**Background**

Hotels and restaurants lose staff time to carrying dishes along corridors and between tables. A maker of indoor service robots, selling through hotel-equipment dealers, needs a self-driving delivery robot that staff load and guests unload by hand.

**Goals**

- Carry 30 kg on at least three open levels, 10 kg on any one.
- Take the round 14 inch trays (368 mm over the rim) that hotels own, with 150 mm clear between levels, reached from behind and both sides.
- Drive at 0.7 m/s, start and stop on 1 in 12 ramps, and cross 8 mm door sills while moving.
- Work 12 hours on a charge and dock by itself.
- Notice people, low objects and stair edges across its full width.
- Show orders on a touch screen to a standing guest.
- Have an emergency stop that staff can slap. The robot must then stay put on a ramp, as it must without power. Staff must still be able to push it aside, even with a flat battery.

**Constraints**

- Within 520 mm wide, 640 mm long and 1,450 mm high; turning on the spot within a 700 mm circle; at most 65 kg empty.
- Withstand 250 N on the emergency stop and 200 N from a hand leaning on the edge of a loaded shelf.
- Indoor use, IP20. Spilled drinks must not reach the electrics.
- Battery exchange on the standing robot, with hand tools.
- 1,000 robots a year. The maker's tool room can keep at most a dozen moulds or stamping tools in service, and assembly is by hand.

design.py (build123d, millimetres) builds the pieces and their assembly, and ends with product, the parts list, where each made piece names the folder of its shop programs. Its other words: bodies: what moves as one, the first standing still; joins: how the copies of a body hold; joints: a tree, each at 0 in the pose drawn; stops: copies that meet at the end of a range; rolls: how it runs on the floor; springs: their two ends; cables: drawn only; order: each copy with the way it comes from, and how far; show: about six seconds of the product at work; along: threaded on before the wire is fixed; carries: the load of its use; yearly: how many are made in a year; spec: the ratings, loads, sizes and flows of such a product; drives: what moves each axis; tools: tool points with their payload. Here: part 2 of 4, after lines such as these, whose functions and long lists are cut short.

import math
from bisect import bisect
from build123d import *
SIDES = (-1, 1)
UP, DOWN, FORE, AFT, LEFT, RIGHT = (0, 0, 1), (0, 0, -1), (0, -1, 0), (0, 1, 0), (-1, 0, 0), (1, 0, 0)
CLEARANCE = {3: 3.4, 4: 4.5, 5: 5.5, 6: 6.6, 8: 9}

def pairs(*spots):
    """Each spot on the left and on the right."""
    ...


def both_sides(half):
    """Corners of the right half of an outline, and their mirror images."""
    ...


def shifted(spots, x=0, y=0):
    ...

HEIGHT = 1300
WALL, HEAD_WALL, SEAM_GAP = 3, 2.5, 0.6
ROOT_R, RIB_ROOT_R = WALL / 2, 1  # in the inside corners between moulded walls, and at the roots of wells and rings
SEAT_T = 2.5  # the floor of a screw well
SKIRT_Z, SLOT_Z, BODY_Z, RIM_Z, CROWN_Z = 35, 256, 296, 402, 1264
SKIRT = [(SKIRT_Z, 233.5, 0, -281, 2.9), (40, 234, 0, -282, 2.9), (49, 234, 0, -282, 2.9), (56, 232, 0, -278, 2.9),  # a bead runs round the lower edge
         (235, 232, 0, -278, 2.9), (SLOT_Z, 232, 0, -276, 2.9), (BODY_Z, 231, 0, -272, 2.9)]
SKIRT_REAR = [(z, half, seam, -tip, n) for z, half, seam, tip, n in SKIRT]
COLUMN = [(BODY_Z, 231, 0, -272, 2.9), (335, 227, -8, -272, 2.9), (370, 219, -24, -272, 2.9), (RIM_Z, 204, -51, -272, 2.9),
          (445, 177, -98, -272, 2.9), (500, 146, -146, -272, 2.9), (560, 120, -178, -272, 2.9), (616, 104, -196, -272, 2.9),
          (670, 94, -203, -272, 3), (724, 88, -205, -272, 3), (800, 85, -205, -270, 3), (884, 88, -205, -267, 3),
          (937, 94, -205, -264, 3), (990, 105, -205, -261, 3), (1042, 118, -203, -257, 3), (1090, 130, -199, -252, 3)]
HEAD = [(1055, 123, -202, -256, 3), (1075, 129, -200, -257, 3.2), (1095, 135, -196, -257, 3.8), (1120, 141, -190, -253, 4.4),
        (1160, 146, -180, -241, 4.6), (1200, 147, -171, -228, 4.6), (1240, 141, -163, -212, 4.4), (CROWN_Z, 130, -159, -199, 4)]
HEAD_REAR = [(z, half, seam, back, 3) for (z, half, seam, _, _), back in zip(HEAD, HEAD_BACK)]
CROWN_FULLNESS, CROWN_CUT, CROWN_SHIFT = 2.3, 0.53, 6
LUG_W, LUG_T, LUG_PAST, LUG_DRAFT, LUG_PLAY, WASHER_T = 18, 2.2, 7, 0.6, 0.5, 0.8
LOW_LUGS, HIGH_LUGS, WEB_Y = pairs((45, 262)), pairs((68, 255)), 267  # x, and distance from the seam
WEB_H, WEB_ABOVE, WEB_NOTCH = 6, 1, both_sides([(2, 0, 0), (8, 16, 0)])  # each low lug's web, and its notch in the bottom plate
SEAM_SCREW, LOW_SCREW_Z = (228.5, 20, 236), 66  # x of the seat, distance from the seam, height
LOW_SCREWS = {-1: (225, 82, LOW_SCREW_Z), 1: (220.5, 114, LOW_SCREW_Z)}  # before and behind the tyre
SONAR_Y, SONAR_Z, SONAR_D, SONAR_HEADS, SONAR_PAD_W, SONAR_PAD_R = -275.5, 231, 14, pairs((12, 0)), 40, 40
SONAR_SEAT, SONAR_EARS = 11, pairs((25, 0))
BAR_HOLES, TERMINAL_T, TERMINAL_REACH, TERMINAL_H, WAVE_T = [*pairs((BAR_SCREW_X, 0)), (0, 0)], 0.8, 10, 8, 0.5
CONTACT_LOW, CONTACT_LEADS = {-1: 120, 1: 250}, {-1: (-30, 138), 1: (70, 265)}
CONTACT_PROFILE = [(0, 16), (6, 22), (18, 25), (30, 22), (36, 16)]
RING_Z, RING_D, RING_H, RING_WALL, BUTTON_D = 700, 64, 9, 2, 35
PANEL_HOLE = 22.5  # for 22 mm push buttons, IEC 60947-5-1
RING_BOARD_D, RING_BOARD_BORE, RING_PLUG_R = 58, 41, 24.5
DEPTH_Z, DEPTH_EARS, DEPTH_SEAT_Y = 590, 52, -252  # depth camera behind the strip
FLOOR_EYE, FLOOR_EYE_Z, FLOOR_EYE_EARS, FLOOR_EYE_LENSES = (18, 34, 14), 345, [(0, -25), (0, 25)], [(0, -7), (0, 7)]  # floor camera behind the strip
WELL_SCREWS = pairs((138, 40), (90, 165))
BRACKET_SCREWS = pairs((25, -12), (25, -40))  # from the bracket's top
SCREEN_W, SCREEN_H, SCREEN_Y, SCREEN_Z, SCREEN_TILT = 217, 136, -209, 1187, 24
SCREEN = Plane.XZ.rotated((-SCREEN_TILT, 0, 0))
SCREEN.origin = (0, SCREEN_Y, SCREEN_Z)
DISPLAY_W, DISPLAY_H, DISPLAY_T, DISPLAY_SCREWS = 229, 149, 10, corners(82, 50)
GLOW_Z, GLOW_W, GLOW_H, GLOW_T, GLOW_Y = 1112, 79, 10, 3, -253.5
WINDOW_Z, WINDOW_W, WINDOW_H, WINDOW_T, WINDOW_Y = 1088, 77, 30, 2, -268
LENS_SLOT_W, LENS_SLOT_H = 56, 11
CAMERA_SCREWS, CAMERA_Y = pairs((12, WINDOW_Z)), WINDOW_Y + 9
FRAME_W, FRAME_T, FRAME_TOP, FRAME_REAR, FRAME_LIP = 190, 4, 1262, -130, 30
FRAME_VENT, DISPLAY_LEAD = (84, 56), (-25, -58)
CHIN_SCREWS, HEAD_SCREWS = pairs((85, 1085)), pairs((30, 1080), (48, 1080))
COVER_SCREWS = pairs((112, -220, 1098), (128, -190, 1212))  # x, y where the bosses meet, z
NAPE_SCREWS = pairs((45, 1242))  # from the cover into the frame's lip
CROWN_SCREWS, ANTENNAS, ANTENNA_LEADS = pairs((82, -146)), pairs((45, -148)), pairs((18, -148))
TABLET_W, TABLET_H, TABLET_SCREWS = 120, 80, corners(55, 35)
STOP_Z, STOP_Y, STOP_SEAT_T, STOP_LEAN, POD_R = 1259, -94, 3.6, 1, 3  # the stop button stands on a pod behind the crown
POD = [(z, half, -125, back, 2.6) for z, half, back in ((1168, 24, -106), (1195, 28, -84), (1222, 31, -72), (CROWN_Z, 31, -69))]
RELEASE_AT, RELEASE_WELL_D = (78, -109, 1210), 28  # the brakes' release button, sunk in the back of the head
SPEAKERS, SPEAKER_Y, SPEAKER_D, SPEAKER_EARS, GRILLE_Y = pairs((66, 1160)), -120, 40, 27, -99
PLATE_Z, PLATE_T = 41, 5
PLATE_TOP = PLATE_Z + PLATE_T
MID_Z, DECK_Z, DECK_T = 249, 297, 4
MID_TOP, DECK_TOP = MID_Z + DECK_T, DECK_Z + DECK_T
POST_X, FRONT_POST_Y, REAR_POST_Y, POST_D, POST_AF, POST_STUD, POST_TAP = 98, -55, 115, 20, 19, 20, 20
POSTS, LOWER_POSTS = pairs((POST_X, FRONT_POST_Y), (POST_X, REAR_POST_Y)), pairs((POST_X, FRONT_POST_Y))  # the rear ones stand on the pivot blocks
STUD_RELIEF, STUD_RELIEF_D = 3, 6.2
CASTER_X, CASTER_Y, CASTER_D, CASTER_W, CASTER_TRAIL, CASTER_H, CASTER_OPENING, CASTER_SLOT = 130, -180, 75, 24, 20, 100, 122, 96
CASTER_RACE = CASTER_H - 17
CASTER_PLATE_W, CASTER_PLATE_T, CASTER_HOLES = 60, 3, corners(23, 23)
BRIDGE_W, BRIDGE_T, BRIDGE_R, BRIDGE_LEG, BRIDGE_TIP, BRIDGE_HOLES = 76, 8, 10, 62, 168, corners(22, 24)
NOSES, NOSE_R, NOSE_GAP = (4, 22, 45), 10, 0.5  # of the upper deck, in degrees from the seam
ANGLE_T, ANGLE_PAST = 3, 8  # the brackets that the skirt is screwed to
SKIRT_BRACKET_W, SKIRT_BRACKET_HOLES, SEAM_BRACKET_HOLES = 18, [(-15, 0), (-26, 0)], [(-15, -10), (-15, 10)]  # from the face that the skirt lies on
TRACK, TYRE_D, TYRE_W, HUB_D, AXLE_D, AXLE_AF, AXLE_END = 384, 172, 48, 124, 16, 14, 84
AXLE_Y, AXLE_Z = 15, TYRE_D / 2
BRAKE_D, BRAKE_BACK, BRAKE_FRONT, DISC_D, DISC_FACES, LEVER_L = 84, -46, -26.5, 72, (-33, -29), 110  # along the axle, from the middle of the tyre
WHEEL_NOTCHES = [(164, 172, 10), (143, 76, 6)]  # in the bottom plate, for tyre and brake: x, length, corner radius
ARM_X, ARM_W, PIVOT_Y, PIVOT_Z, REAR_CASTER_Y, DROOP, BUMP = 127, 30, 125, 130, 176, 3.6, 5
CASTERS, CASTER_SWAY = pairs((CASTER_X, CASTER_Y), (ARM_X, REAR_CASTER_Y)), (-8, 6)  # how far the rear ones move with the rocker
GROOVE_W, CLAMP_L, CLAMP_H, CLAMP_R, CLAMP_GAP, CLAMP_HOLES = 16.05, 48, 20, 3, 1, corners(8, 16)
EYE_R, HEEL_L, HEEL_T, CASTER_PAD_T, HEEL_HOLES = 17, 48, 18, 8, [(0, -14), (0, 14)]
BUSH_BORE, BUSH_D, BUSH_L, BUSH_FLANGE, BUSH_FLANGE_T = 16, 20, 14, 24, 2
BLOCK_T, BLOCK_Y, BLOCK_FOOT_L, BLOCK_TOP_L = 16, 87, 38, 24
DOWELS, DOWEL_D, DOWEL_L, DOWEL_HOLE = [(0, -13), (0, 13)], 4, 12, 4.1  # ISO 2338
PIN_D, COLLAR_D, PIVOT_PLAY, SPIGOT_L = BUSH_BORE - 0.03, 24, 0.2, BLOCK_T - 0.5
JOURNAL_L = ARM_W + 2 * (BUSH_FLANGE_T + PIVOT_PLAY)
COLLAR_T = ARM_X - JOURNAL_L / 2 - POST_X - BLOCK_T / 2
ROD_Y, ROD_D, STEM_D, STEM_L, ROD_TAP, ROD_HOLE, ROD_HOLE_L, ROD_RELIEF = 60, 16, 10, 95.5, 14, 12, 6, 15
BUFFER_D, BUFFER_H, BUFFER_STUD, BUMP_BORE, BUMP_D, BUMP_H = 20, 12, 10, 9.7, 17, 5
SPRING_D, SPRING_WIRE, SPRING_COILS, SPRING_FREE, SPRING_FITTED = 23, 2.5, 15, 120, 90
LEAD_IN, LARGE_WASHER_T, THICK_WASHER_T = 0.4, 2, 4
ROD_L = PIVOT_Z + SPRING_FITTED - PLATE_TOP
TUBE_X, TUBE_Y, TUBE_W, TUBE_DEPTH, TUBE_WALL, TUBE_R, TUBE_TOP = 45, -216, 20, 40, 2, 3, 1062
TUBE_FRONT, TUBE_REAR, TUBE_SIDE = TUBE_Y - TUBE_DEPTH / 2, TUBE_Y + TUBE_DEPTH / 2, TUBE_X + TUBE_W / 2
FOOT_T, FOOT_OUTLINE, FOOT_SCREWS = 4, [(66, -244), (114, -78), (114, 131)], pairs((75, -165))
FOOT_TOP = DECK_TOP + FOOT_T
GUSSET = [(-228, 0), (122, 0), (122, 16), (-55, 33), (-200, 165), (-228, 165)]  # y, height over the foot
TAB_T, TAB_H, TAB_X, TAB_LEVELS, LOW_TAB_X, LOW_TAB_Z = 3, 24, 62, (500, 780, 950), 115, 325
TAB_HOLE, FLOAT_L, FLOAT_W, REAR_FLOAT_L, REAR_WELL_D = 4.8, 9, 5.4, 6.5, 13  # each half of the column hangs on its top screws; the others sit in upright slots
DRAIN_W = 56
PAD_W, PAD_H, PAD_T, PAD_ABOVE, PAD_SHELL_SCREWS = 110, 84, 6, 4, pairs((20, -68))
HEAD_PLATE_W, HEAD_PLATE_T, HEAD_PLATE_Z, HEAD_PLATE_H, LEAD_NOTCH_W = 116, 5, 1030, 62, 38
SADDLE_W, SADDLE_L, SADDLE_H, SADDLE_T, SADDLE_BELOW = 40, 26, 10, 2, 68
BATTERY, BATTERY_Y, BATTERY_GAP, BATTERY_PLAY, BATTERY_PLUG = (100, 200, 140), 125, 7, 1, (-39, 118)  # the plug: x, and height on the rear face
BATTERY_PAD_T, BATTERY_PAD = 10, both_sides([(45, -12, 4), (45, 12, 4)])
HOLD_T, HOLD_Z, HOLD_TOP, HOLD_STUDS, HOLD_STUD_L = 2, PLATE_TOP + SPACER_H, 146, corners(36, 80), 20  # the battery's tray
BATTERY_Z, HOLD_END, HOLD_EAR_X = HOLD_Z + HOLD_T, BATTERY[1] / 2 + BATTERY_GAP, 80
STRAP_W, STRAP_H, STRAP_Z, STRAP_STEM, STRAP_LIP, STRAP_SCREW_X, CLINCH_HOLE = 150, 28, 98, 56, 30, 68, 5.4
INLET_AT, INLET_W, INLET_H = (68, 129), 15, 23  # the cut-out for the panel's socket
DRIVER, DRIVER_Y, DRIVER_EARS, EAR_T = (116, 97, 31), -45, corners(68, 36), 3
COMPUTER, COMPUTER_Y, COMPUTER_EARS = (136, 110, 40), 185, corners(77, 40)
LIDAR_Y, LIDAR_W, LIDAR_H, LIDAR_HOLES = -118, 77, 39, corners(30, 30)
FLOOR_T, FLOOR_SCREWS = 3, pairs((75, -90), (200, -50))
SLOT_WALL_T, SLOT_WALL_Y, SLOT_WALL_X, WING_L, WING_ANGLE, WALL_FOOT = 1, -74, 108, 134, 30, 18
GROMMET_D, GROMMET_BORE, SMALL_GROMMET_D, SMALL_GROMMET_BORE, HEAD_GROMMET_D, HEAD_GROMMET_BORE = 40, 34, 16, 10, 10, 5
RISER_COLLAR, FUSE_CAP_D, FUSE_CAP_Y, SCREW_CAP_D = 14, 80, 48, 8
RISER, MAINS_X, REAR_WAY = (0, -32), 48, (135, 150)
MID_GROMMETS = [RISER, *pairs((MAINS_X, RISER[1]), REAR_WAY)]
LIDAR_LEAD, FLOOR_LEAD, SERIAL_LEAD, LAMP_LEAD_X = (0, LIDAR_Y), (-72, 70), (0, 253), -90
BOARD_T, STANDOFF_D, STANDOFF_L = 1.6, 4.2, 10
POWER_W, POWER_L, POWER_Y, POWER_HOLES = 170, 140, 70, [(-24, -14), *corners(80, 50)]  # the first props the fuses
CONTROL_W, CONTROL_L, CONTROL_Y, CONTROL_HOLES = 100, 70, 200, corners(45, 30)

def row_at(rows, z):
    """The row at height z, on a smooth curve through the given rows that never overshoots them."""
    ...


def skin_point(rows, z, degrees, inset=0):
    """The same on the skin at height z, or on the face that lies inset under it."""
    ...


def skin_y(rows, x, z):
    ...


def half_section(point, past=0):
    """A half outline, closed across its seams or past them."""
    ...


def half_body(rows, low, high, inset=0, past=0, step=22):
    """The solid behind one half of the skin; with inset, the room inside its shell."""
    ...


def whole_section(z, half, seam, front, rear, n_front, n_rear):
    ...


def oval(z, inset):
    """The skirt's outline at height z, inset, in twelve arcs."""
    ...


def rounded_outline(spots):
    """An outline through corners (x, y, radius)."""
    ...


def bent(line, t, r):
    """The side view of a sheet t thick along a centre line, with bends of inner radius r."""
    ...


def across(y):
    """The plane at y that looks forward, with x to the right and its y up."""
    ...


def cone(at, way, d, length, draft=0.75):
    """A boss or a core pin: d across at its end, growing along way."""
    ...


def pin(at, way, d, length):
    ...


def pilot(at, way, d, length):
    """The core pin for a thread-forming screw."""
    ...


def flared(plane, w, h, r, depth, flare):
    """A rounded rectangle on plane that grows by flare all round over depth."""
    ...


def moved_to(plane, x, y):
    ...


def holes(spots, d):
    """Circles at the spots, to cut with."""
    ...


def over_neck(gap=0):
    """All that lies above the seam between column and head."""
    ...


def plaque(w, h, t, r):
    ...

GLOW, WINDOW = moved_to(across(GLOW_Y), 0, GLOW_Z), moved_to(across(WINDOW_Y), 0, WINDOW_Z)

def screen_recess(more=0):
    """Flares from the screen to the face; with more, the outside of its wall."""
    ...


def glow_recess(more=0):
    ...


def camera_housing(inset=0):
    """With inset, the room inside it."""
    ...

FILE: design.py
def make_head_bezel():
    bosses = [((x, TUBE_FRONT, z), 7, 2.9) for x, z in CHIN_SCREWS] + [(at, 7, 2.9) for at in COVER_SCREWS]
    with BuildPart() as room:
        add(half_body(HEAD, HEAD[0][0] - 2, CROWN_Z + 6, HEAD_WALL, 5, step=12))
        add(screen_recess(HEAD_WALL), mode=Mode.SUBTRACT)
        fillet(room.edges(Select.NEW), ROOT_R)
        add(camera_housing(HEAD_WALL))
        add(glow_recess(HEAD_WALL), mode=Mode.SUBTRACT)
        add([cone(at, FORE, d, 50) for at, d, _ in bosses] + [cone((x, CAMERA_Y, z), FORE, 4.6, 8) for x, z in CAMERA_SCREWS], mode=Mode.SUBTRACT)
    with BuildPart() as bezel:
        add(half_body(HEAD, HEAD[0][0], CROWN_Z, step=12))
        add(over_neck(SEAM_GAP), mode=Mode.INTERSECT)
        add(camera_housing())
        fillet(bezel.edges(Select.NEW), ROOT_R)
        add(room.part, mode=Mode.SUBTRACT)
        add([screen_recess(), glow_recess()], mode=Mode.SUBTRACT)
        add([pilot((x, y, z), FORE, d, y - skin_y(HEAD, abs(x) + 1.5, z) - HEAD_WALL) for (x, y, z), _, d in bosses], mode=Mode.SUBTRACT)
        add([pilot((x, CAMERA_Y, z), FORE, 1.8, 7) for x, z in CAMERA_SCREWS], mode=Mode.SUBTRACT)
        add([cone(WINDOW.origin, AFT, 11, 5), flared(GLOW, GLOW_W - 9, GLOW_H - 4, 1, -4, 0.1)], mode=Mode.SUBTRACT)  # for the lens and the lamp
    return bezel.part


COVER_SEATS = [(at, 4) for at in COVER_SCREWS] + [((x, FRAME_REAR, z), CLEARANCE[3]) for x, z in NAPE_SCREWS]  # where a well ends, and its hole
RELEASE = Plane(RELEASE_AT, z_dir=AFT)


def cover_wells():
    with BuildPart() as release:
        add(cone(RELEASE_AT, AFT, RELEASE_WELL_D, 40, 1))
        fillet(release.edges().sort_by(Axis.Y)[0], RIB_ROOT_R)
    return [cone((x, y + SEAT_T, z), AFT, 8, 100, 1) for (x, y, z), _ in COVER_SEATS] + [release.part]


STOP = Plane((0, STOP_Y, STOP_Z)).rotated((-STOP_LEAN, 0, 0))


def stop_pod(depth=0):
    """Holds the stop button upright, clear of what stands on the top shelf. With depth 1, the room inside it."""
    with BuildPart() as pod:
        add(half_body(POD, POD[0][0], POD[-1][0], depth * HEAD_WALL, 5 * depth, step=12))
        split(bisect_by=STOP.offset(-depth * STOP_SEAT_T), keep=Keep.BOTTOM)
        fillet(pod.faces().sort_by(Axis.Z)[-1].edges().sort_by(SortBy.LENGTH)[-1], POD_R - depth * ROOT_R)
    return pod.part


def make_head_cover(drilled=True):
    """With the stop button's pod, the release button's well and two speaker grilles"""
    ears = [(x + side * SPEAKER_EARS, SPEAKER_Y, z) for x, z in SPEAKERS for side in SIDES]
    with BuildPart() as room:
        add(half_body(HEAD_REAR, HEAD[0][0] - 2, CROWN_Z + 2, HEAD_WALL, 45, step=12))
        for x, z in SPEAKERS:
            add(cone((x, SPEAKER_Y, z), AFT, SPEAKER_D - 1, 25, 1) - cone((x, SPEAKER_Y + 26, z), FORE, SPEAKER_D - 5, 27, 1), mode=Mode.SUBTRACT)
            fillet(room.edges(Select.NEW), RIB_ROOT_R)
        add([cone(at, AFT, 6, 25) for at in ears], mode=Mode.SUBTRACT)
    with BuildPart() as wells:
        add([cone(at, AFT, 11.6, 100, 1) for at, _ in COVER_SEATS] + [cone(RELEASE.offset(-SEAT_T).origin, AFT, RELEASE_WELL_D + 4, 40, 1)])
        add(half_body(HEAD_REAR, HEAD[0][0], CROWN_Z, HEAD_WALL / 2, 45, step=12), mode=Mode.INTERSECT)
    with BuildPart() as cover:
        add(half_body(HEAD_REAR, HEAD[0][0], CROWN_Z, step=12))
        add(over_neck(SEAM_GAP), mode=Mode.INTERSECT)
        add(stop_pod())
        fillet(cover.edges(Select.NEW), ROOT_R)
        add(room.part, mode=Mode.SUBTRACT)
        add(stop_pod(1), mode=Mode.SUBTRACT)
        add(wells.part)
        fillet(cover.edges(Select.NEW), RIB_ROOT_R)
        add(cover_wells() + [pin(at, AFT, d, 4) for at, d in COVER_SEATS], mode=Mode.SUBTRACT)
        add(pin(RELEASE_AT, FORE, PANEL_HOLE, SEAT_T), mode=Mode.SUBTRACT)
        add([pilot(at, AFT, 2.4, skin_y(HEAD_REAR, abs(at[0]) + 2, at[2]) - SPEAKER_Y - HEAD_WALL) for at in ears], mode=Mode.SUBTRACT)
        add([flared(moved_to(across(GRILLE_Y), x, z + dz), length, 2, 0.8, 16, 0.25)
             for x, z in SPEAKERS for dz, length in ((-10, 20), (-5, 28), (0, 30), (5, 28), (10, 20))], mode=Mode.SUBTRACT)
        if drilled:
            add(pin(STOP.offset(1).origin, -STOP.z_dir, PANEL_HOLE, STOP_SEAT_T + 2), mode=Mode.SUBTRACT)
    return cover.part


def crown_dome(wall=0):
    """The top of the head; with wall, the room under it."""
    _, half, seam, front, n = row_at(HEAD, CROWN_Z + SEAM_GAP)
    rear, p = row_at(HEAD_REAR, CROWN_Z + SEAM_GAP)[3], CROWN_FULLNESS
    low, high, side = CROWN_Z + SEAM_GAP - wall / 5, HEIGHT - wall, 1.1 * wall
    sections = []
    for f in (1, 0.96, 0.91, 0.85, 0.77, 0.68, 0.58, 0.47, 0.36, 0.24, 0.12):
        rise = ((1 - f**p * (1 - CROWN_CUT**p)) ** (1 / p) - CROWN_CUT) / (1 - CROWN_CUT)
        y = seam + CROWN_SHIFT * rise
        sections.append(whole_section(low + (high - low) * rise, (half - 1.15 * side) * f, y, y + (front - seam + side) * f, y + (rear - seam - side) * f, n - (n - 2.5) * rise, 3 - 0.5 * rise))
    return Solid.make_loft(sections)


def make_crown():
    with BuildPart() as bosses:
        add([cone((x, y, FRAME_TOP), UP, 7, 45) for x, y in CROWN_SCREWS])
        add(crown_dome(HEAD_WALL / 2) + Solid.make_box(200, 60, CROWN_Z + 2 - FRAME_TOP, Plane((-100, -185, FRAME_TOP))), mode=Mode.INTERSECT)
    with BuildPart() as crown:
        add(crown_dome())
        add(crown_dome(HEAD_WALL), mode=Mode.SUBTRACT)
        add(bosses.part)
        add([pilot((x, y, FRAME_TOP), UP, 2.9, 25) for x, y in CROWN_SCREWS], mode=Mode.SUBTRACT)
    return crown.part


FRAME_BACK = SCREEN.offset(-DISPLAY_T - FRAME_T)


def make_head_frame():
    """Carries display, board, bezel, crown and cover, and bolts to the spine"""
    t, middle = FRAME_T, SCREEN.offset(-DISPLAY_T - FRAME_T / 2).origin
    slope = math.tan(math.radians(SCREEN_TILT))
    y0, y1, z1 = TUBE_FRONT + t / 2, FRAME_REAR - t / 2, FRAME_TOP - t / 2
    line = [(y0, TUBE_TOP + 8), (y0, middle.Z + (y0 - middle.Y) / slope), (middle.Y + (z1 - middle.Z) * slope, z1), (y1, z1), (y1, FRAME_TOP - FRAME_LIP)]
    with BuildPart() as frame:
        extrude(Plane.YZ * bent(line, t, t), amount=FRAME_W / 2, both=True)
        with BuildSketch(FRAME_BACK):
            add(holes(DISPLAY_SCREWS, CLEARANCE[3]))
            add(holes(TABLET_SCREWS, STANDOFF_D))
            RectangleRounded(*FRAME_VENT, 12)  # airs the board
            with Locations(DISPLAY_LEAD):
                RectangleRounded(30, 14, 6)
        extrude(amount=t, mode=Mode.SUBTRACT)
        with BuildSketch(across(TUBE_FRONT + t)):
            add(holes(CHIN_SCREWS, 4))
            add(holes(HEAD_SCREWS, CLEARANCE[5]))
            with Locations((0, WINDOW_Z - 15)):
                RectangleRounded(LEAD_NOTCH_W - 14, 40, 4)  # for the camera's lead
        extrude(amount=t, mode=Mode.SUBTRACT)
        with BuildSketch(Plane.XY.offset(FRAME_TOP)):
            add(holes(CROWN_SCREWS, 4))
            add(holes(ANTENNA_LEADS, HEAD_GROMMET_D))
        extrude(amount=-t, mode=Mode.SUBTRACT)
        extrude(across(FRAME_REAR) * holes(NAPE_SCREWS, 3), amount=t, mode=Mode.SUBTRACT)
    return frame.part


def make_light_bar():
    return plaque(GLOW_W, GLOW_H, GLOW_T, 2)


def make_camera_window():
    with BuildPart() as window:
        with BuildSketch():
            RectangleRounded(WINDOW_W, WINDOW_H, 2)
            RectangleRounded(LENS_SLOT_W, LENS_SLOT_H, 3, mode=Mode.SUBTRACT)
        extrude(amount=WINDOW_T)
    return window.part


# ================================================================ Chassis


BRIDGE_SCREWS = shifted(BRIDGE_HOLES, y=CASTER_Y)
BLOCKS, RODS, BUFFERS = pairs((POST_X, BLOCK_Y)), pairs((ARM_X, ROD_Y)), pairs((ARM_X, AXLE_Y))
BLOCK_DOWELS = [spot for at in BLOCKS for spot in shifted(DOWELS, *at)]
TRAY_STUDS, DRIVER_SCREWS = shifted(HOLD_STUDS, y=BATTERY_Y), shifted(DRIVER_EARS, y=DRIVER_Y)
SKIRT_BRACKETS = [Location((side * (x - WALL), way * y), 90 - 90 * side) for way, (x, y, _) in LOW_SCREWS.items() for side in SIDES]
SEAM_BRACKETS = [Location((side * (SEAM_SCREW[0] - WALL), 0), 90 - 90 * side) for side in SIDES]
SKIRT_BRACKET_SCREWS, SEAM_BRACKET_SCREWS = ([tuple((place * Pos(spot)).position)[:2] for place in places for spot in spots]
                                             for places, spots in ((SKIRT_BRACKETS, SKIRT_BRACKET_HOLES), (SEAM_BRACKETS, SEAM_BRACKET_HOLES)))
POWER_SCREWS = shifted(POWER_HOLES, y=POWER_Y)
BOARD_SCREWS = POWER_SCREWS + shifted(CONTROL_HOLES, y=CONTROL_Y)
SCREW_CAPS = BOARD_SCREWS[1:]
COMPUTER_SCREWS, LIDAR_SCREWS = shifted(COMPUTER_EARS, y=COMPUTER_Y), shifted(LIDAR_HOLES, y=LIDAR_Y)
# The feet of the slot wall: where each lies, and how long it is
WALL_FEET = [(Location((0, SLOT_WALL_Y)), 140)] + [(Location((side * SLOT_WALL_X, SLOT_WALL_Y), side * WING_ANGLE) * Pos(side * 70, 0), 50) for side in SIDES]
WALL_HOLES = [(WALL_FEET[0][0], -45), (WALL_FEET[0][0], 45), (WALL_FEET[1][0], 0), (WALL_FEET[2][0], 0)]
WALL_SCREWS = [tuple((foot * Pos(x, WALL_FOOT - 7)).position)[:2] for foot, x in WALL_HOLES]
PLATE_TAPS = {4: SKIRT_BRACKET_SCREWS + DRIVER_SCREWS, 6: BUFFERS}
MID_TAPS = {4: SEAM_BRACKET_SCREWS + COMPUTER_SCREWS + WALL_SCREWS, 3: FLOOR_SCREWS}
DECK_TAPS = {4: WELL_SCREWS + FOOT_SCREWS}


def make_bottom_plate():
    with BuildPart() as plate:
        with BuildSketch():
            add(oval(PLATE_TOP + 2, 9))
            for x, y in CASTERS:
                with Locations(Location((x, y), math.copysign(45 if x > 0 else 135, y))):
                    Circle(CASTER_OPENING / 2, mode=Mode.SUBTRACT)
                    Rectangle(CASTER_OPENING, CASTER_SLOT, align=(Align.MIN, Align.CENTER), mode=Mode.SUBTRACT)
            with Locations(*pairs((ARM_X, REAR_CASTER_Y + sum(CASTER_SWAY) / 2))):
                SlotCenterToCenter(CASTER_SWAY[1] - CASTER_SWAY[0], CASTER_OPENING + 1, rotation=90, mode=Mode.SUBTRACT)
            for x, length, r in WHEEL_NOTCHES:
                with Locations(*pairs((x + 60, AXLE_Y))):
                    RectangleRounded(120, length, r, mode=Mode.SUBTRACT)
            with Locations(*[Location((x, way * (WEB_Y - LUG_PLAY)), 90 - 90 * way) for way in SIDES for x, _ in LOW_LUGS]):  # for the skirt's webs
                add(rounded_outline(WEB_NOTCH), mode=Mode.SUBTRACT)
            add(holes(LOWER_POSTS + BLOCKS, CLEARANCE[8]), mode=Mode.SUBTRACT)
            add(holes(BRIDGE_SCREWS + RODS, CLEARANCE[6]), mode=Mode.SUBTRACT)
            add(holes(BLOCK_DOWELS, DOWEL_HOLE), mode=Mode.SUBTRACT)
            add(holes(TRAY_STUDS, CLEARANCE[4]), mode=Mode.SUBTRACT)
            add(holes([FLOOR_LEAD], SMALL_GROMMET_D), mode=Mode.SUBTRACT)
            for d, spots in PLATE_TAPS.items():
                add(holes(spots, d), mode=Mode.SUBTRACT)
        extrude(amount=PLATE_T)
    return plate.part


BRIDGE_RISE = CASTER_H - PLATE_TOP
BRIDGE_CASTER_HOLES = [spot for side in SIDES for spot in shifted(CASTER_HOLES, x=side * CASTER_X)]


def make_caster_bridge():
    """Stands on the bottom plate and holds a front caster over the opening on each side."""
    low, high = BRIDGE_T / 2, BRIDGE_RISE + BRIDGE_T / 2
    with BuildPart() as bridge:
        extrude(Plane.XZ * bent(both_sides([(BRIDGE_TIP, high), (BRIDGE_LEG, high), (BRIDGE_LEG, low)]), BRIDGE_T, BRIDGE_R), amount=BRIDGE_W / 2, both=True)
        extrude(holes(BRIDGE_HOLES + BRIDGE_CASTER_HOLES, 6), amount=BRIDGE_RISE + BRIDGE_T, mode=Mode.SUBTRACT)
    return bridge.part


SKIRT_BRACKET_TAPS = [(0, LOW_SCREW_Z - PLATE_TOP)]
SEAM_BRACKET_TAPS = pairs((SEAM_SCREW[1], SEAM_SCREW[2] - MID_Z))


def skirt_angle(w, foot_holes, taps):
    """An angle whose foot lies on z = 0, and whose upright is tapped for the skirt; the skirt lies on x = 0."""
    t, up = ANGLE_T, math.copysign(1, taps[0][1])
    line = [(foot_holes[-1][0] - ANGLE_PAST, up * t / 2), (-t / 2, up * t / 2), (-t / 2, taps[0][1] + up * ANGLE_PAST)]
    with BuildPart() as angle:
        extrude(Plane.XZ * bent(line, t, t), amount=w / 2, both=True)
        extrude(holes(foot_holes, CLEARANCE[4]), amount=up * t, mode=Mode.SUBTRACT)
        extrude(Plane.YZ * holes(taps, 4), amount=-t, mode=Mode.SUBTRACT)
    return angle.part


def make_skirt_bracket():
    """Stands on the bottom plate beside the tyre."""
    return skirt_angle(SKIRT_BRACKET_W, SKIRT_BRACKET_HOLES, SKIRT_BRACKET_TAPS)


def make_seam_bracket():
    """Hangs under the middle deck, and joins both halves of the skirt across their seam."""
    return skirt_angle(2 * (SEAM_SCREW[1] + ANGLE_PAST), SEAM_BRACKET_HOLES, SEAM_BRACKET_TAPS)


def tap_hole(z, way, d, depth):
    """A blind hole on the axis, tapped to depth, with the drill's run-out and a lead-in."""
    core = {6: 5, 8: 6.8}[d] / 2
    drilled = depth + 5
    spots = [(0, 0), (d / 2 + 0.5, 0), (d / 2, 0.5), (d / 2, depth), (core, depth), (core, drilled), (0, drilled + core * math.tan(math.radians(31)))]
    return Plane.XZ * rounded_outline([(r, z + way * h, 0) for r, h in spots])


def make_lower_post():
    length = MID_Z - PLATE_TOP
    with BuildPart() as post:
        Cylinder(POST_D / 2, length, align=(Align.CENTER, Align.CENTER, Align.MIN))
        chamfer(post.edges().filter_by(GeomType.CIRCLE), 0.5)
        for z, way in ((0, 1), (length, -1)):
            revolve(tap_hole(z, way, 8, POST_TAP), Axis.Z, mode=Mode.SUBTRACT)
    return post.part


def make_upper_post():
    """A hexagon spacer whose M8 stud screws into the lower post through the middle deck."""
    length, neck = DECK_Z - MID_TOP, STUD_RELIEF_D / 2
    stud = [(0, 0), (neck, 0), (neck, -STUD_RELIEF), (4, -STUD_RELIEF), (4, 1 - POST_STUD), (3, -POST_STUD), (0, -POST_STUD)]
    with BuildPart() as post:
        with BuildSketch():
            RegularPolygon(POST_AF / 2, 6, major_radius=False)
        extrude(amount=length)
        revolve(Plane.XZ * rounded_outline([(r, z, 0) for r, z in stud]), Axis.Z)
        revolve(tap_hole(length, -1, 8, POST_TAP), Axis.Z, mode=Mode.SUBTRACT)
    return post.part


def make_middle_deck():
    """Carries lidar and boards, and is the computer's heat sink."""
    with BuildPart() as deck:
        with BuildSketch():
            add(oval(MID_TOP, 6))
            add(holes(POSTS, CLEARANCE[8]), mode=Mode.SUBTRACT)
            add(holes(MID_GROMMETS, GROMMET_D), mode=Mode.SUBTRACT)
            add(holes([LIDAR_LEAD], 20), mode=Mode.SUBTRACT)  # round the lidar's plug
            add(holes([SERIAL_LEAD], SMALL_GROMMET_D), mode=Mode.SUBTRACT)
            add(holes(LIDAR_SCREWS, CLEARANCE[3]), mode=Mode.SUBTRACT)
            add(holes(BOARD_SCREWS, STANDOFF_D), mode=Mode.SUBTRACT)
            for d, spots in MID_TAPS.items():
                add(holes(spots, d), mode=Mode.SUBTRACT)
            with Locations(*pairs((165, 55))):
                RectangleRounded(70, 110, 20, mode=Mode.SUBTRACT)
        extrude(amount=DECK_T)
    return deck.part


def make_upper_deck():
    """A closed roof over the boards: every opening has a cap or a collar. Its noses back the flanks of the column's front."""
    noses = [skin_point(COLUMN, DECK_TOP, degrees, WALL + NOSE_GAP + NOSE_R) for degrees in NOSES]
    with BuildPart() as deck:
        with BuildSketch():
            add(oval(BODY_Z, 9))
            add(holes(pairs(*[(at.X, at.Y) for at in noses]), 2 * NOSE_R))
            add(holes(POSTS, CLEARANCE[8]), mode=Mode.SUBTRACT)
            add(holes([RISER], GROMMET_D), mode=Mode.SUBTRACT)
            add(holes(DECK_TAPS[4], 4), mode=Mode.SUBTRACT)
            add(holes(SCREW_CAPS, SCREW_CAP_D), mode=Mode.SUBTRACT)  # for the screwdriver
            add(holes([(0, FUSE_CAP_Y)], FUSE_CAP_D), mode=Mode.SUBTRACT)  # over the fuses
        extrude(amount=DECK_T)
    return deck.part


def wall_line(forward=0):
    wing = Vector(1, 0).rotate(Axis.Z, WING_ANGLE) * WING_L
    return both_sides([(SLOT_WALL_X + wing.X, SLOT_WALL_Y + wing.Y - forward), (SLOT_WALL_X, SLOT_WALL_Y - forward)])


def make_slot_floor():
    """Lies under the slot's lamps, and throws their light out."""
    with BuildPart() as floor:
        with BuildSketch():
            add(oval(SLOT_Z, WALL + 1))
            line = wall_line(1.5)
            add(rounded_outline([(x, y, 0) for x, y in [(300, line[0][1]), *line, (-300, line[0][1]), (-300, 300), (300, 300)]]), mode=Mode.SUBTRACT)
            with Locations((0, LIDAR_Y + 10)):
                RectangleRounded(LIDAR_W + 2, LIDAR_W + 22, 6, mode=Mode.SUBTRACT)
            add(holes(FLOOR_SCREWS, CLEARANCE[3]), mode=Mode.SUBTRACT)
        extrude(amount=FLOOR_T)
    return floor.part


def make_slot_wall():
    """Closes the laser slot behind the lidar's field of view."""
    t, top = SLOT_WALL_T, BODY_Z - MID_TOP
    with BuildPart() as wall:
        extrude(Plane.XY.offset(3 * t) * bent(wall_line(), t, t), amount=top - 3 * t)
        for foot, length in WALL_FEET:
            extrude(foot * (Plane.YZ * bent([(0, 6 * t), (0, t / 2), (WALL_FOOT, t / 2)], t, t)), amount=length / 2, both=True)
        extrude(holes(WALL_SCREWS, CLEARANCE[4]), amount=t, mode=Mode.SUBTRACT)
        with BuildSketch(across(SLOT_WALL_Y)):
            with Locations((LAMP_LEAD_X, top)):
                RectangleRounded(10, 18, 4)
        extrude(amount=t, both=True, mode=Mode.SUBTRACT)
    return wall.part

STRAP_SCREWS = pairs((STRAP_SCREW_X, STRAP_Z))


def make_battery_tray():
    """A channel in line with the hatch, along which the battery slides; its ears take a strap at each end. The origin is under the battery's middle."""
    t, top, low = HOLD_T, HOLD_TOP - HOLD_Z, STRAP_Z - STRAP_H / 2 - HOLD_Z
    x, y = BATTERY[0] / 2 + BATTERY_PLAY + t / 2, HOLD_END - t / 2
    with BuildPart() as tray:
        extrude(Plane.XZ * bent(both_sides([(x, top), (x, t / 2)]), t, t), amount=HOLD_END - 4 * t, both=True)
        for side in SIDES:
            line = [(side * u, v) for u, v in ((HOLD_EAR_X, -y), (x, -y), (x, y), (HOLD_EAR_X, y))]
            extrude(Plane.XY.offset(low) * bent(line, t, t), amount=top - low)
        extrude(holes(HOLD_STUDS, 4), amount=t, mode=Mode.SUBTRACT)
        extrude(Plane.XZ * holes(shifted(STRAP_SCREWS, y=-HOLD_Z), CLINCH_HOLE), amount=HOLD_END, both=True, mode=Mode.SUBTRACT)
        with BuildSketch(across(HOLD_END)):
            with Locations((INLET_AT[0], INLET_AT[1] - HOLD_Z)):
                Rectangle(INLET_W, INLET_H)
        extrude(amount=t, mode=Mode.SUBTRACT)
    return tray.part


def make_battery_strap():
    """Presses on an end of the battery through its pad, and hooks over the top. The origin is between its screws; the battery lies toward -y."""
    t, top = HOLD_T, BATTERY_Z + BATTERY[2] + BATTERY_PLAY + HOLD_T / 2 - STRAP_Z
    with BuildPart() as strap:
        extrude(Plane.YZ * bent([(t / 2, 0), (t / 2, top), (-STRAP_LIP, top)], t, t), amount=STRAP_STEM / 2, both=True)
        with BuildSketch(Plane.XZ):
            RectangleRounded(STRAP_W, STRAP_H, 4)
            add(holes(shifted(STRAP_SCREWS, y=-STRAP_Z), CLEARANCE[4]), mode=Mode.SUBTRACT)
        extrude(amount=-t)
    return strap.part


def make_battery_pad():
    """Soft foam, squeezed by three tenths between strap and battery."""
    with BuildPart() as pad:
        extrude(rounded_outline(BATTERY_PAD), amount=BATTERY_PAD_T)
    return pad.part


# ================================================================ Suspension


CLAMP_GROOVE = (AXLE_AF - CLAMP_GAP) / 2
# From the pivot: the middle of the axle, rod and caster, and the undersides of the arm's nose and beam
NOSE_AT, ROD_AT, HEEL_AT = AXLE_Y - PIVOT_Y, ROD_Y - PIVOT_Y, REAR_CASTER_Y - PIVOT_Y
NOSE_H, BEAM_H = PIVOT_Z - AXLE_Z - CLAMP_GAP / 2, PIVOT_Z - CASTER_H - CASTER_PAD_T
ARM_HOLES = shifted(CLAMP_HOLES, y=NOSE_AT) + shifted(HEEL_HOLES, y=HEEL_AT)


def arm_outline():
    """The swing arm from the side, about its pivot. The spring's seat is level with the pivot, so it moves along the rod."""
    front, rear, end, heel = NOSE_AT - CLAMP_L / 2, NOSE_AT + CLAMP_L / 2, HEEL_AT + HEEL_L / 2, HEEL_T - BEAM_H
    return rounded_outline([(front, 0, 3), (front, -NOSE_H, 1), (rear, -NOSE_H, 1), (rear + 5, -BEAM_H, 9), (end, -BEAM_H, 1), (end, heel, 3),
                            (EYE_R + 9, heel, 9), (EYE_R - 7, EYE_R, 14), (7 - EYE_R, EYE_R, 14), (-EYE_R - 9, 0, 9)])


def make_swing_arm():
    """A rocker: the hub motor is clamped under its nose, and a caster is screwed under its heel."""
    with BuildPart() as arm:
        extrude(Plane.YZ * arm_outline(), amount=ARM_W / 2, both=True)
        extrude(Plane.YZ * holes([(0, 0)], BUSH_D), amount=ARM_W, both=True, mode=Mode.SUBTRACT)
        chamfer([e for e in arm.edges().filter_by(GeomType.CIRCLE) if abs(e.radius - BUSH_D / 2) < 0.01], LEAD_IN)
        with Locations((0, NOSE_AT, -NOSE_H)):  # takes the upper flat of the hub motor's axle
            Box(ARM_W, GROOVE_W, 2 * CLAMP_GROOVE, mode=Mode.SUBTRACT)
        extrude(holes(ARM_HOLES, CLEARANCE[6]), amount=-NOSE_H, mode=Mode.SUBTRACT)
        extrude(holes([(0, ROD_AT)], ROD_HOLE), amount=-ROD_HOLE_L, mode=Mode.SUBTRACT)
        extrude(Plane.XY.offset(-ROD_HOLE_L) * holes([(0, ROD_AT)], ROD_RELIEF), amount=-NOSE_H, mode=Mode.SUBTRACT)
    return arm.part


def make_axle_clamp():
    """The origin is on its top, which takes the axle's lower flat."""
    with BuildPart() as clamp:
        add(Pos(0, 0, -CLAMP_H) * plaque(ARM_W, CLAMP_L, CLAMP_H, CLAMP_R))
        Box(ARM_W, GROOVE_W, 2 * CLAMP_GROOVE, mode=Mode.SUBTRACT)
        extrude(holes(CLAMP_HOLES, 6), amount=-CLAMP_H, mode=Mode.SUBTRACT)
    return clamp.part


def make_caster_pad():
    return drilled_plate(CASTER_PLATE_W, CASTER_PLATE_W, CASTER_PAD_T, 0, (CASTER_HOLES + HEEL_HOLES, 6))


# From the pivot: the middle of the block's foot and of its top
BLOCK_FOOT, BLOCK_TOP = (BLOCK_Y - PIVOT_Y, PLATE_TOP - PIVOT_Z), (REAR_POST_Y - PIVOT_Y, MID_Z - PIVOT_Z)


def block_outline():
    """The pivot block from the side. Its foot stands forward, clear of the swivelling caster."""
    (foot, low), (top, high), a, b = BLOCK_FOOT, BLOCK_TOP, BLOCK_FOOT_L / 2, BLOCK_TOP_L / 2
    return rounded_outline([(foot - a, low, 0.5), (foot + a, low, 0.5), (foot + a, low + 28, 32), (EYE_R, -10, 16), (EYE_R, 14, 30), (top + b, 60, 40),
                            (top + b, high, 0.5), (top - b, high, 0.5), (top - b, 20, 40), (foot - a, low + 30, 30)])


def make_pivot_block():
    """Stands between bottom plate and middle deck as the rear post, and carries the pivot pin. Two dowels set it, and with it the wheel, straight."""
    with BuildPart() as block:
        extrude(Plane.YZ * block_outline(), amount=BLOCK_T / 2, both=True)
        extrude(Plane.YZ * holes([(0, 0)], BUSH_BORE), amount=BLOCK_T, both=True, mode=Mode.SUBTRACT)
        chamfer([e for e in block.edges().filter_by(GeomType.CIRCLE) if abs(e.radius - BUSH_BORE / 2) < 0.01 and abs(e.arc_center.Y) < 0.01], LEAD_IN)
        for (y, z), way in ((BLOCK_FOOT, 1), (BLOCK_TOP, -1)):
            revolve(Pos(0, y) * tap_hole(z, way, 8, POST_TAP), Axis((0, y, 0), UP), mode=Mode.SUBTRACT)
        extrude(Plane.XY.offset(BLOCK_FOOT[1]) * holes(shifted(DOWELS, y=BLOCK_FOOT[0]), DOWEL_D), amount=DOWEL_L, mode=Mode.SUBTRACT)
    return block.part


def make_pivot_pin():
    """A screw draws its collar (at z = 0) against the block; another holds the washer that keeps the arm on its journal."""
    r, end = PIN_D / 2, COLLAR_T + JOURNAL_L
    section = [(0, -SPIGOT_L), (r - 0.5, -SPIGOT_L), (r, 0.5 - SPIGOT_L), (r, 0), (COLLAR_D / 2, 0), (COLLAR_D / 2, COLLAR_T), (r, COLLAR_T), (r, end - 0.5), (r - 0.5, end), (0, end)]
    with BuildPart() as part:
        revolve(Plane.XZ * rounded_outline([(x, z, 0) for x, z in section]), Axis.Z)
        for z, way in ((-SPIGOT_L, 1), (end, -1)):
            revolve(tap_hole(z, way, 8, ROD_TAP), Axis.Z, mode=Mode.SUBTRACT)
    return part.part


def make_guide_rod():
    """The stem passes through the arm; the shoulder backs the bump ring, and the thick part guides the spring."""
    r, big = STEM_D / 2, ROD_D / 2
    with BuildPart() as rod:
        revolve(Plane.XZ * rounded_outline([(x, z, 0) for x, z in ((0, 0), (r - 0.5, 0), (r, 0.5), (r, STEM_L), (big, STEM_L), (big, ROD_L - 0.5), (big - 0.5, ROD_L), (0, ROD_L))]), Axis.Z)
        revolve(tap_hole(0, 1, 6, ROD_TAP), Axis.Z, mode=Mode.SUBTRACT)
        revolve(tap_hole(ROD_L, -1, 8, ROD_TAP), Axis.Z, mode=Mode.SUBTRACT)
    return rod.part


def sleeve(bore, d, length):
    with BuildPart() as part:
        with BuildSketch():
            Circle(d / 2)
            Circle(bore / 2, mode=Mode.SUBTRACT)
        extrude(amount=length)
    return part.part


def make_spring():
    return sleeve(SPRING_D - 2 * SPRING_WIRE, SPRING_D, SPRING_FITTED)


# ================================================================ Spine


def make_spine_tube():
    with BuildPart() as tube:
        with BuildSketch():
            RectangleRounded(TUBE_W, TUBE_DEPTH, TUBE_R)
            RectangleRounded(TUBE_W - 2 * TUBE_WALL, TUBE_DEPTH - 2 * TUBE_WALL, TUBE_R - TUBE_WALL, mode=Mode.SUBTRACT)
        extrude(amount=TUBE_TOP - FOOT_TOP)
    return tube.part


def make_spine_foot():
    with BuildPart() as foot:
        with BuildSketch():
            add(rounded_outline(both_sides([(x, y, 10) for x, y in FOOT_OUTLINE])))
            with Locations((0, -40)):
                RectangleRounded(96, 280, 20, mode=Mode.SUBTRACT)  # for the harness, and a hand to the fuses
            with Locations((0, TUBE_Y)):
                Rectangle(DRAIN_W, 100, mode=Mode.SUBTRACT)  # lets water run off forward
            add(holes(SCREW_CAPS, SCREW_CAP_D + 6), mode=Mode.SUBTRACT)  # round the caps over the board's screws
            add(holes(POSTS, CLEARANCE[8]), mode=Mode.SUBTRACT)
            add(holes(FOOT_SCREWS, CLEARANCE[4]), mode=Mode.SUBTRACT)
        extrude(amount=FOOT_T)
    return foot.part


def make_gusset():
    with BuildPart() as gusset:
        extrude(rounded_outline([(y, z, radius) for (y, z), radius in zip(GUSSET, (0, 0, 3, 80, 10, 3))]), amount=FOOT_T)
    return gusset.part


def drilled_plate(w, h, t, centre, *groups):
    """A flat plate with its middle at height centre, and groups of (spots, hole size)."""
    with BuildPart() as plate:
        with BuildSketch():
            with Locations((0, centre)):
                RectangleRounded(w, h, 3)
            for spots, d in groups:
                add(holes(spots, d), mode=Mode.SUBTRACT)
        extrude(amount=t)
    return plate.part


def make_shelf_pad():
    return drilled_plate(PAD_W, PAD_H, PAD_T, PAD_ABOVE - PAD_H / 2, (BRACKET_SCREWS, 6), (PAD_SHELL_SCREWS, 4))


def make_top_tab():
    return drilled_plate(2 * TAB_X + 14, TAB_H, TAB_T, 0, (pairs((TAB_X, 0)), TAB_HOLE))


def slotted_tab(x):
    with BuildPart() as tab:
        with BuildSketch():
            RectangleRounded(2 * x + 14, TAB_H, 3)
            with Locations(*pairs((x, 0))):
                SlotOverall(FLOAT_L, FLOAT_W, rotation=90, mode=Mode.SUBTRACT)
        extrude(amount=TAB_T)
    return tab.part


def make_shell_tab():
    return slotted_tab(TAB_X)


def make_low_tab():
    return slotted_tab(LOW_TAB_X)


HEAD_PLATE_TAPS = shifted(HEAD_SCREWS, y=-HEAD_PLATE_Z)


def make_head_plate():
    with BuildPart() as plate:
        add(drilled_plate(HEAD_PLATE_W, HEAD_PLATE_H, HEAD_PLATE_T, HEAD_PLATE_H / 2, (HEAD_PLATE_TAPS, 5)))
        with BuildSketch():
            with Locations((0, HEAD_PLATE_H)):
                RectangleRounded(LEAD_NOTCH_W, 40, 4)
        extrude(amount=HEAD_PLATE_T, mode=Mode.SUBTRACT)
    return plate.part


# ================================================================ Circuit boards


def make_power_board():
    return drilled_plate(POWER_W, POWER_L, BOARD_T, 0, (POWER_HOLES, 3.2))


def make_control_board():
    return drilled_plate(CONTROL_W, CONTROL_L, BOARD_T, 0, (CONTROL_HOLES, 3.2))


def make_ring_board():
    return sleeve(RING_BOARD_BORE, RING_BOARD_D, BOARD_T)


# ================================================================ Bought units


def turned(spots, plane=Plane.XZ, axis=Axis.Z):
    """A round piece from its half section: (radius, height) or (radius, height, corner radius)."""
    with BuildPart() as part:
        revolve(plane * rounded_outline([(*spot, 0)[:3] for spot in spots]), axis)
    return part.part


def about_x(spots):
    return turned([(x, r, *rest) for r, x, *rest in spots], Plane.XY, Axis.X)


HUB_BEARINGS, HUB_BEARING_W = (-26, 15), 10  # 6003-2RS, 17 x 35 x 10


def make_hub_stator():
    """The fixed hollow axle with its windings and encoder; +x is outboard."""
    r, collar = AXLE_D / 2, ARM_X + ARM_W / 2 - TRACK / 2
    with BuildPart() as stator:
        add(about_x([(4, -AXLE_END), (r - 0.5, -AXLE_END), (r, 0.5 - AXLE_END), (r, collar), (11, collar), (11, -26), (8.5, -26), (8.5, -16), (11, -16), (11, -3), (30, -3), (30, -13),
                     (50, -13), (50, 12), (30, 12), (30, 2), (11, 2), (11, 15), (8.5, 15), (8.5, 25), (0, 25), (0, -60), (4, -60)]))
        with Locations(*[((collar - AXLE_END) / 2, 0, side * (AXLE_AF / 2 + 2)) for side in SIDES]):
            Box(AXLE_END + collar, AXLE_D, 4, mode=Mode.SUBTRACT)
    return stator.part


def make_hub_brake():
    """Keyed to the axle. Its springs clamp the rotor's disc until the magnet lifts them, or the lever is latched over; armature and lever are drawn in one with it"""
    r, (back, front) = BRAKE_D / 2, DISC_FACES
    with BuildPart() as brake:
        add(about_x([(11, BRAKE_BACK), (r, BRAKE_BACK, 1), (r, BRAKE_FRONT), (28, BRAKE_FRONT), (28, front + 0.1), (DISC_D / 2 + 2, front + 0.1), (DISC_D / 2 + 2, back - 0.1), (11, back - 0.1)]))
        add(pin((BRAKE_BACK + 6, 0, r - 2), UP, 6, LEVER_L - r))
        with Locations((BRAKE_BACK + 6, 0, LEVER_L)):
            Sphere(7)
    return brake.part


def make_hub_rotor():
    """With the brake's friction disc on its inboard side."""
    r, w, (back, front) = HUB_D / 2, TYRE_W / 2, DISC_FACES
    with BuildPart() as rotor:
        add(about_x([(17.5, back), (DISC_D / 2, back), (DISC_D / 2, front), (26, front), (26, -26), (30, -20), (r - 8, -20), (r - 6, -w), (r, -w), (r, w), (r - 6, w), (r - 8, 20),
                     (30, 20), (24, 28, 3), (0, 28), (0, 26), (17.5, 26), (17.5, 15), (50.6, 15), (50.6, -16), (17.5, -16)]))
        with BuildSketch(Plane.YZ.offset(20)):  # the cover's screws
            with PolarLocations(r - 14, 6):
                Circle(3.5)
        extrude(amount=2)
    return rotor.part


def make_tyre():
    r, w = TYRE_D / 2, TYRE_W / 2
    grooves = [spot for x in (-12, -5, 5, 12) for spot in ((r, x - 1), (r - 2, x - 1), (r - 2, x + 1), (r, x + 1))]
    return about_x([(HUB_D / 2, -w), (r, -w, 9), *grooves, (r, w, 9), (HUB_D / 2, w)])


def make_hub_bearing():
    return about_x([(8.5, 0), (17.5, 0), (17.5, HUB_BEARING_W), (8.5, HUB_BEARING_W)])


def make_caster_plate():
    """The origin of plate and fork is on the floor under the swivel, the wheel's at its middle."""
    under, race = CASTER_H - CASTER_PLATE_T, CASTER_RACE
    with BuildPart() as plate:
        add(Pos(0, 0, under) * drilled_plate(CASTER_PLATE_W, CASTER_PLATE_W, CASTER_PLATE_T, 0, (CASTER_HOLES, CLEARANCE[6])))
        add(turned([(0, race - 3), (8, race - 3), (8, race - 0.1), (5, race - 0.1), (5, race + 8), (19, race + 8, 2), (19, under), (0, under)]))
    return plate.part


def make_caster_fork():
    inner, t, race = CASTER_W / 2 + 1, 2.5, CASTER_RACE
    with BuildPart() as fork:
        add(turned([(5.05, race), (21, race), (21, race + 7.9, 3), (5.05, race + 7.9)]))
        for x in (inner, -inner - t):
            extrude(Plane.YZ.offset(x) * rounded_outline([(-13, race + 1, 0), (CASTER_TRAIL - 9, CASTER_D / 2 - 8, 6), (CASTER_TRAIL + 11, CASTER_D / 2 - 8, 7), (13, race + 1, 0)]), amount=t)
        extrude(Plane.YZ * holes([(CASTER_TRAIL, CASTER_D / 2)], 8), amount=inner + t + 1.5, both=True)
    return fork.part


def make_caster_wheel():
    r, w = CASTER_D / 2, CASTER_W / 2
    return about_x([(4.05, -w - 0.9), (9, -w - 0.9), (9, 2 - w), (r - 10, 2 - w), (r - 9, -w), (r, -w, 5), (r, w, 5), (r - 9, w), (r - 10, w - 2), (9, w - 2), (9, w + 0.9), (4.05, w + 0.9)])


def make_bush():
    bore, r, flange = BUSH_BORE / 2 + 0.015, BUSH_D / 2 + 0.02, BUSH_FLANGE / 2
    return turned([(bore, -BUSH_L), (r - 0.4, -BUSH_L), (r, 0.4 - BUSH_L), (r, 0), (flange, 0), (flange, BUSH_FLANGE_T), (bore, BUSH_FLANGE_T)])


def make_droop_buffer():
    return turned([(0, -BUFFER_STUD), (3, -BUFFER_STUD), (3, 0), (BUFFER_D / 2, 0), (BUFFER_D / 2, BUFFER_H), (0, BUFFER_H)])


def make_battery():
    """With a webbing handle and an XT60 socket on its rear face."""
    rear = BATTERY[1] / 2
    with BuildPart() as battery:
        Box(*BATTERY, align=(Align.CENTER, Align.CENTER, Align.MIN))
        fillet(battery.edges(), 4)
        extrude(Plane.XY.offset(BATTERY[2] / 2) * bent(both_sides([(44, rear - 1), (34, rear + 5)]), 1.5, 6), amount=25)
        with BuildSketch(across(rear)):
            with Locations(BATTERY_PLUG):
                RectangleRounded(9, 17, 2)
        extrude(amount=-6)
    return battery.part


def make_panel_socket():
    """Keyed, ten ways at 4.2 pitch; two spring arms snap behind the sheet. Its mouth faces +z."""
    x = INLET_W / 2
    arm = [(4, -18, 0), (x - 0.6, -18, 0), (x - 0.1, -7, 0), (x + 0.5, -HOLD_T - 0.05, 0), (x - 0.1, -HOLD_T - 0.05, 0), (x - 0.1, -0.5, 0), (x - 1.1, -0.5, 0), (x - 1.5, -16, 0), (4, -16, 0)]
    with BuildPart() as socket:
        add(Pos(0, 0, -18) * plaque(10, INLET_H - 0.2, 24, 0.5))
        add(plaque(INLET_W + 3, INLET_H + 2, 1.5, 1))
        for side in SIDES:
            extrude(Plane.XZ * rounded_outline([(side * u, z, r) for u, z, r in arm]), amount=3, both=True)
        with Locations((0, 0, 6)):
            with GridLocations(4.2, 4.2, 2, 5):
                Box(3.4, 3.4, 18, mode=Mode.SUBTRACT)
    return socket.part


def make_ring_terminal():
    """Its ring lies on z = 0, and its barrel stands at a right angle to it."""
    with BuildPart() as terminal:
        with BuildSketch():
            Circle(4)
            with Locations((-TERMINAL_REACH / 2, 0)):
                SlotCenterToCenter(TERMINAL_REACH, 4.4)
            Circle(2.15, mode=Mode.SUBTRACT)
        extrude(amount=TERMINAL_T)
        extrude(holes([(-TERMINAL_REACH, 0)], 4), amount=TERMINAL_H)
    return terminal.part


def finned_case(size, ears):
    """An aluminium case on a flange with four holes."""
    with BuildPart() as case:
        add(drilled_plate(2 * ears[-1][0] + 12, size[1], EAR_T, 0, (ears, CLEARANCE[4])))
        add(plaque(*size, 3))
        with Locations((0, 0, size[2])):
            with GridLocations(7, 1, 9, 1):
                Box(4, size[1], 12, mode=Mode.SUBTRACT)
    return case.part


def make_servo_driver():
    return finned_case(DRIVER, DRIVER_EARS)


def make_computer():
    return finned_case(COMPUTER, COMPUTER_EARS)


def make_lidar():
    with BuildPart() as lidar:
        add(plaque(LIDAR_W, LIDAR_W, 17, 8))
        add(turned([(0, 17), (33, 17), (31, LIDAR_H, 3), (0, LIDAR_H)]))
        extrude(holes(LIDAR_HOLES, 3), amount=8, mode=Mode.SUBTRACT)
    return lidar.part


def make_depth_camera():
    """Looks along +z; the origin is on its mounting ears."""
    with BuildPart() as camera:
        add(Pos(0, 0, -2) * drilled_plate(16, 2 * DEPTH_EARS + 10, 2, 0, ([(0, side * DEPTH_EARS) for side in SIDES], 3.4)))
        add(Pos(0, 0, -14) * plaque(25, 90, 25, 8))
        extrude(Plane.XY.offset(11) * holes([(0, -25), (0, -8), (0, 25)], 10), amount=-1, mode=Mode.SUBTRACT)
    return camera.part


def make_floor_camera():
    """Stands on end, so that its wide field reaches 55 degrees down. It looks along +z; the origin is on its face."""
    w, _, depth = FLOOR_EYE
    with BuildPart() as camera:
        add(Pos(0, 0, -depth) * plaque(*FLOOR_EYE, 3))
        add(Pos(0, 0, -depth - 2) * drilled_plate(w, 2 * FLOOR_EYE_EARS[1][1] + 8, 2, 0, (FLOOR_EYE_EARS, CLEARANCE[3])))
        extrude(holes(FLOOR_EYE_LENSES, 6), amount=-0.3, mode=Mode.SUBTRACT)
    return camera.part


def make_sonar():
    """Sender and receiver have closed faces, which lie flush in the skirt on z = 0."""
    with BuildPart() as sonar:
        extrude(holes(SONAR_HEADS, SONAR_D), amount=-SONAR_SEAT)
        chamfer(sonar.edges().group_by(Axis.Z)[-1], 0.5)
        add(Pos(0, 0, -SONAR_SEAT - 2) * drilled_plate(2 * SONAR_EARS[1][0] + 8, 18, 2, 0, (SONAR_EARS, CLEARANCE[3])))
        add(Pos(0, 0, -SONAR_SEAT - 10) * plaque(40, 18, 8, 2))
    return sonar.part


def make_contact_strip(way):
    """Bent round the front or the rear of the skirt, with its ends square to the skin. Way is -1 in front"""
    rows, top = (SKIRT, SLOT_Z) if way < 0 else (SKIRT_REAR, BODY_Z - SEAM_GAP)
    with BuildPart() as strip:
        add(Solid.make_loft([half_section(lambda a: skin_point(rows, CONTACT_LOW[way] + rise, a, -depth)) for rise, depth in CONTACT_PROFILE]))
        add(half_body(rows, SKIRT_Z, top, step=9), mode=Mode.SUBTRACT)
        extrude(rounded_outline([(0, way * 70, 0), (307, way * 326, 0), (-307, way * 326, 0)]), amount=300, both=True, mode=Mode.INTERSECT)
    return strip.part


def make_display():
    with BuildPart() as display:
        add(Pos(0, 0, -DISPLAY_T) * plaque(DISPLAY_W, DISPLAY_H, DISPLAY_T, 5))
        extrude(Plane.XY.offset(-DISPLAY_T) * holes(DISPLAY_SCREWS, 3), amount=6, mode=Mode.SUBTRACT)
    return display.part


def make_tablet_board():
    with BuildPart() as board:
        add(drilled_plate(TABLET_W, TABLET_H, BOARD_T, 0, (TABLET_SCREWS, 3.2)))
        with Locations((0, 4, BOARD_T)):
            Box(40, 36, 8, align=(Align.CENTER, Align.CENTER, Align.MIN))  # heat sink
        with Locations((0, 7 - TABLET_H / 2, BOARD_T), (0, TABLET_H / 2 - 7, BOARD_T)):
            Box(96, 14, 9, align=(Align.CENTER, Align.CENTER, Align.MIN))  # sockets
    return board.part


def make_camera():
    with BuildPart() as camera:
        add(Pos(0, 0, -BOARD_T) * drilled_plate(30, 18, BOARD_T, 0, (shifted(CAMERA_SCREWS, y=-WINDOW_Z), 2.5)))
        add(turned([(0, 0), (6, 0), (6, 4), (4.5, 4), (4.5, 8), (0, 8)]))
    return camera.part


def make_speaker():
    """Faces +z."""
    r = SPEAKER_D / 2
    with BuildPart() as speaker:
        add(Pos(0, 0, -2) * drilled_plate(2 * SPEAKER_EARS + 8, 10, 2, 0, (pairs((SPEAKER_EARS, 0)), 3.4)))
        add(turned([(0, 0), (r, 0), (r, -3), (11, -10), (11, -17), (0, -17)]))
        add(turned([(0, 0), (r - 4, 0), (5, -5), (0, -4)]), mode=Mode.SUBTRACT)
    return speaker.part


def make_ring_button():
    """A 22 mm metal push button with a wide bezel."""
    return turned([(0, 5.5), (11.5, 6), (11.5, 5), (12.5, 5), (12.5, 6), (BUTTON_D / 2, 5, 2), (BUTTON_D / 2, 0, 0.8), (11, 0), (11, -16), (9, -16), (9, -30), (0, -30)])


def make_release_button():
    return turned([(0, 2.5), (9, 2.5, 0.5), (9, 2), (12.5, 2, 1), (12.5, 0), (11, 0), (11, -16), (9, -16), (9, -30), (0, -30)])


def make_stop_button():
    return turned([(0, 27), (17, 25, 5), (17, 15), (9, 15), (9, 8), (15, 8, 1), (15, 0), (11, 0), (11, -14), (10, -14), (10, -34), (0, -34)])


def make_dock_eye():
    return turned([(0, 3), (8, 3, 2), (8, 0), (6, 0), (6, -20), (0, -20)])


def make_rocker_switch():
    with BuildPart() as switch:
        for w, h, z, t in ((7.8, 4.8, -17.1, 6.1), (19, 12.7, -11, 11), (21, 15, 0, 2)):
            with Locations((0, 0, z)):
                Box(w, h, t, align=(Align.CENTER, Align.CENTER, Align.MIN))
        extrude(Plane.XZ * rounded_outline([(-8.3, 2, 0), (8.3, 2, 0), (8.3, 5.1, 0), (-8.3, 3.1, 0)]), amount=5, both=True)
    return switch.part


def make_jack():
    return turned([(0, -7), (2.8, -7), (2.8, 2), (7, 2), (7, 0), (6, 0), (6, -11), (5, -12), (5, -17), (0, -17)])


def make_wire_saddle():
    """Stands on z = 0; the harness runs through it along y."""
    with BuildPart() as saddle:
        with BuildSketch(Plane.XZ):
            with Locations((0, SADDLE_L / 2)):
                RectangleRounded(SADDLE_W, SADDLE_L, 2)
                RectangleRounded(SADDLE_W - 2 * SADDLE_T, SADDLE_L - 2 * SADDLE_T, 1, mode=Mode.SUBTRACT)
        extrude(amount=SADDLE_H / 2, both=True)
    return saddle.part


def grommet_rim(hole, t):
    """The push-in kind: a tapered barb below the sheet, and a flange on top."""
    r, lip, barb = hole / 2, hole / 2 + 2, hole / 2 + min(hole / 20, 2)
    return [(r - 0.5, -2), (barb, -0.5), (barb, 0), (r, 0), (r, t), (lip, t), (lip, t + 2, 1)]


def make_grommet(hole, inside, t=DECK_T):
    return turned([(inside / 2, -2, 1), *grommet_rim(hole, t), (inside / 2, t + 2, 1)])


def make_riser_grommet():
    """Its collar keeps water on the deck out of the harness's hole."""
    bore, top = GROMMET_BORE / 2, DECK_T + RISER_COLLAR
    return turned([(bore, -2, 1), *grommet_rim(GROMMET_D, DECK_T), (bore + 2.5, DECK_T + 2), (bore + 2, top), (bore, top)])


def make_blind_grommet(hole):
    return turned([(hole / 2 - 2, -2), *grommet_rim(hole, DECK_T), (0, DECK_T + 2), (0, DECK_T), (hole / 2 - 2, DECK_T)])


def make_well_plug():
    """A hollow taper, pressed in flush."""
    return turned([(0, -8), (5.1, -8), (5.6, 0), (3, 0), (3, -6), (0, -6)])
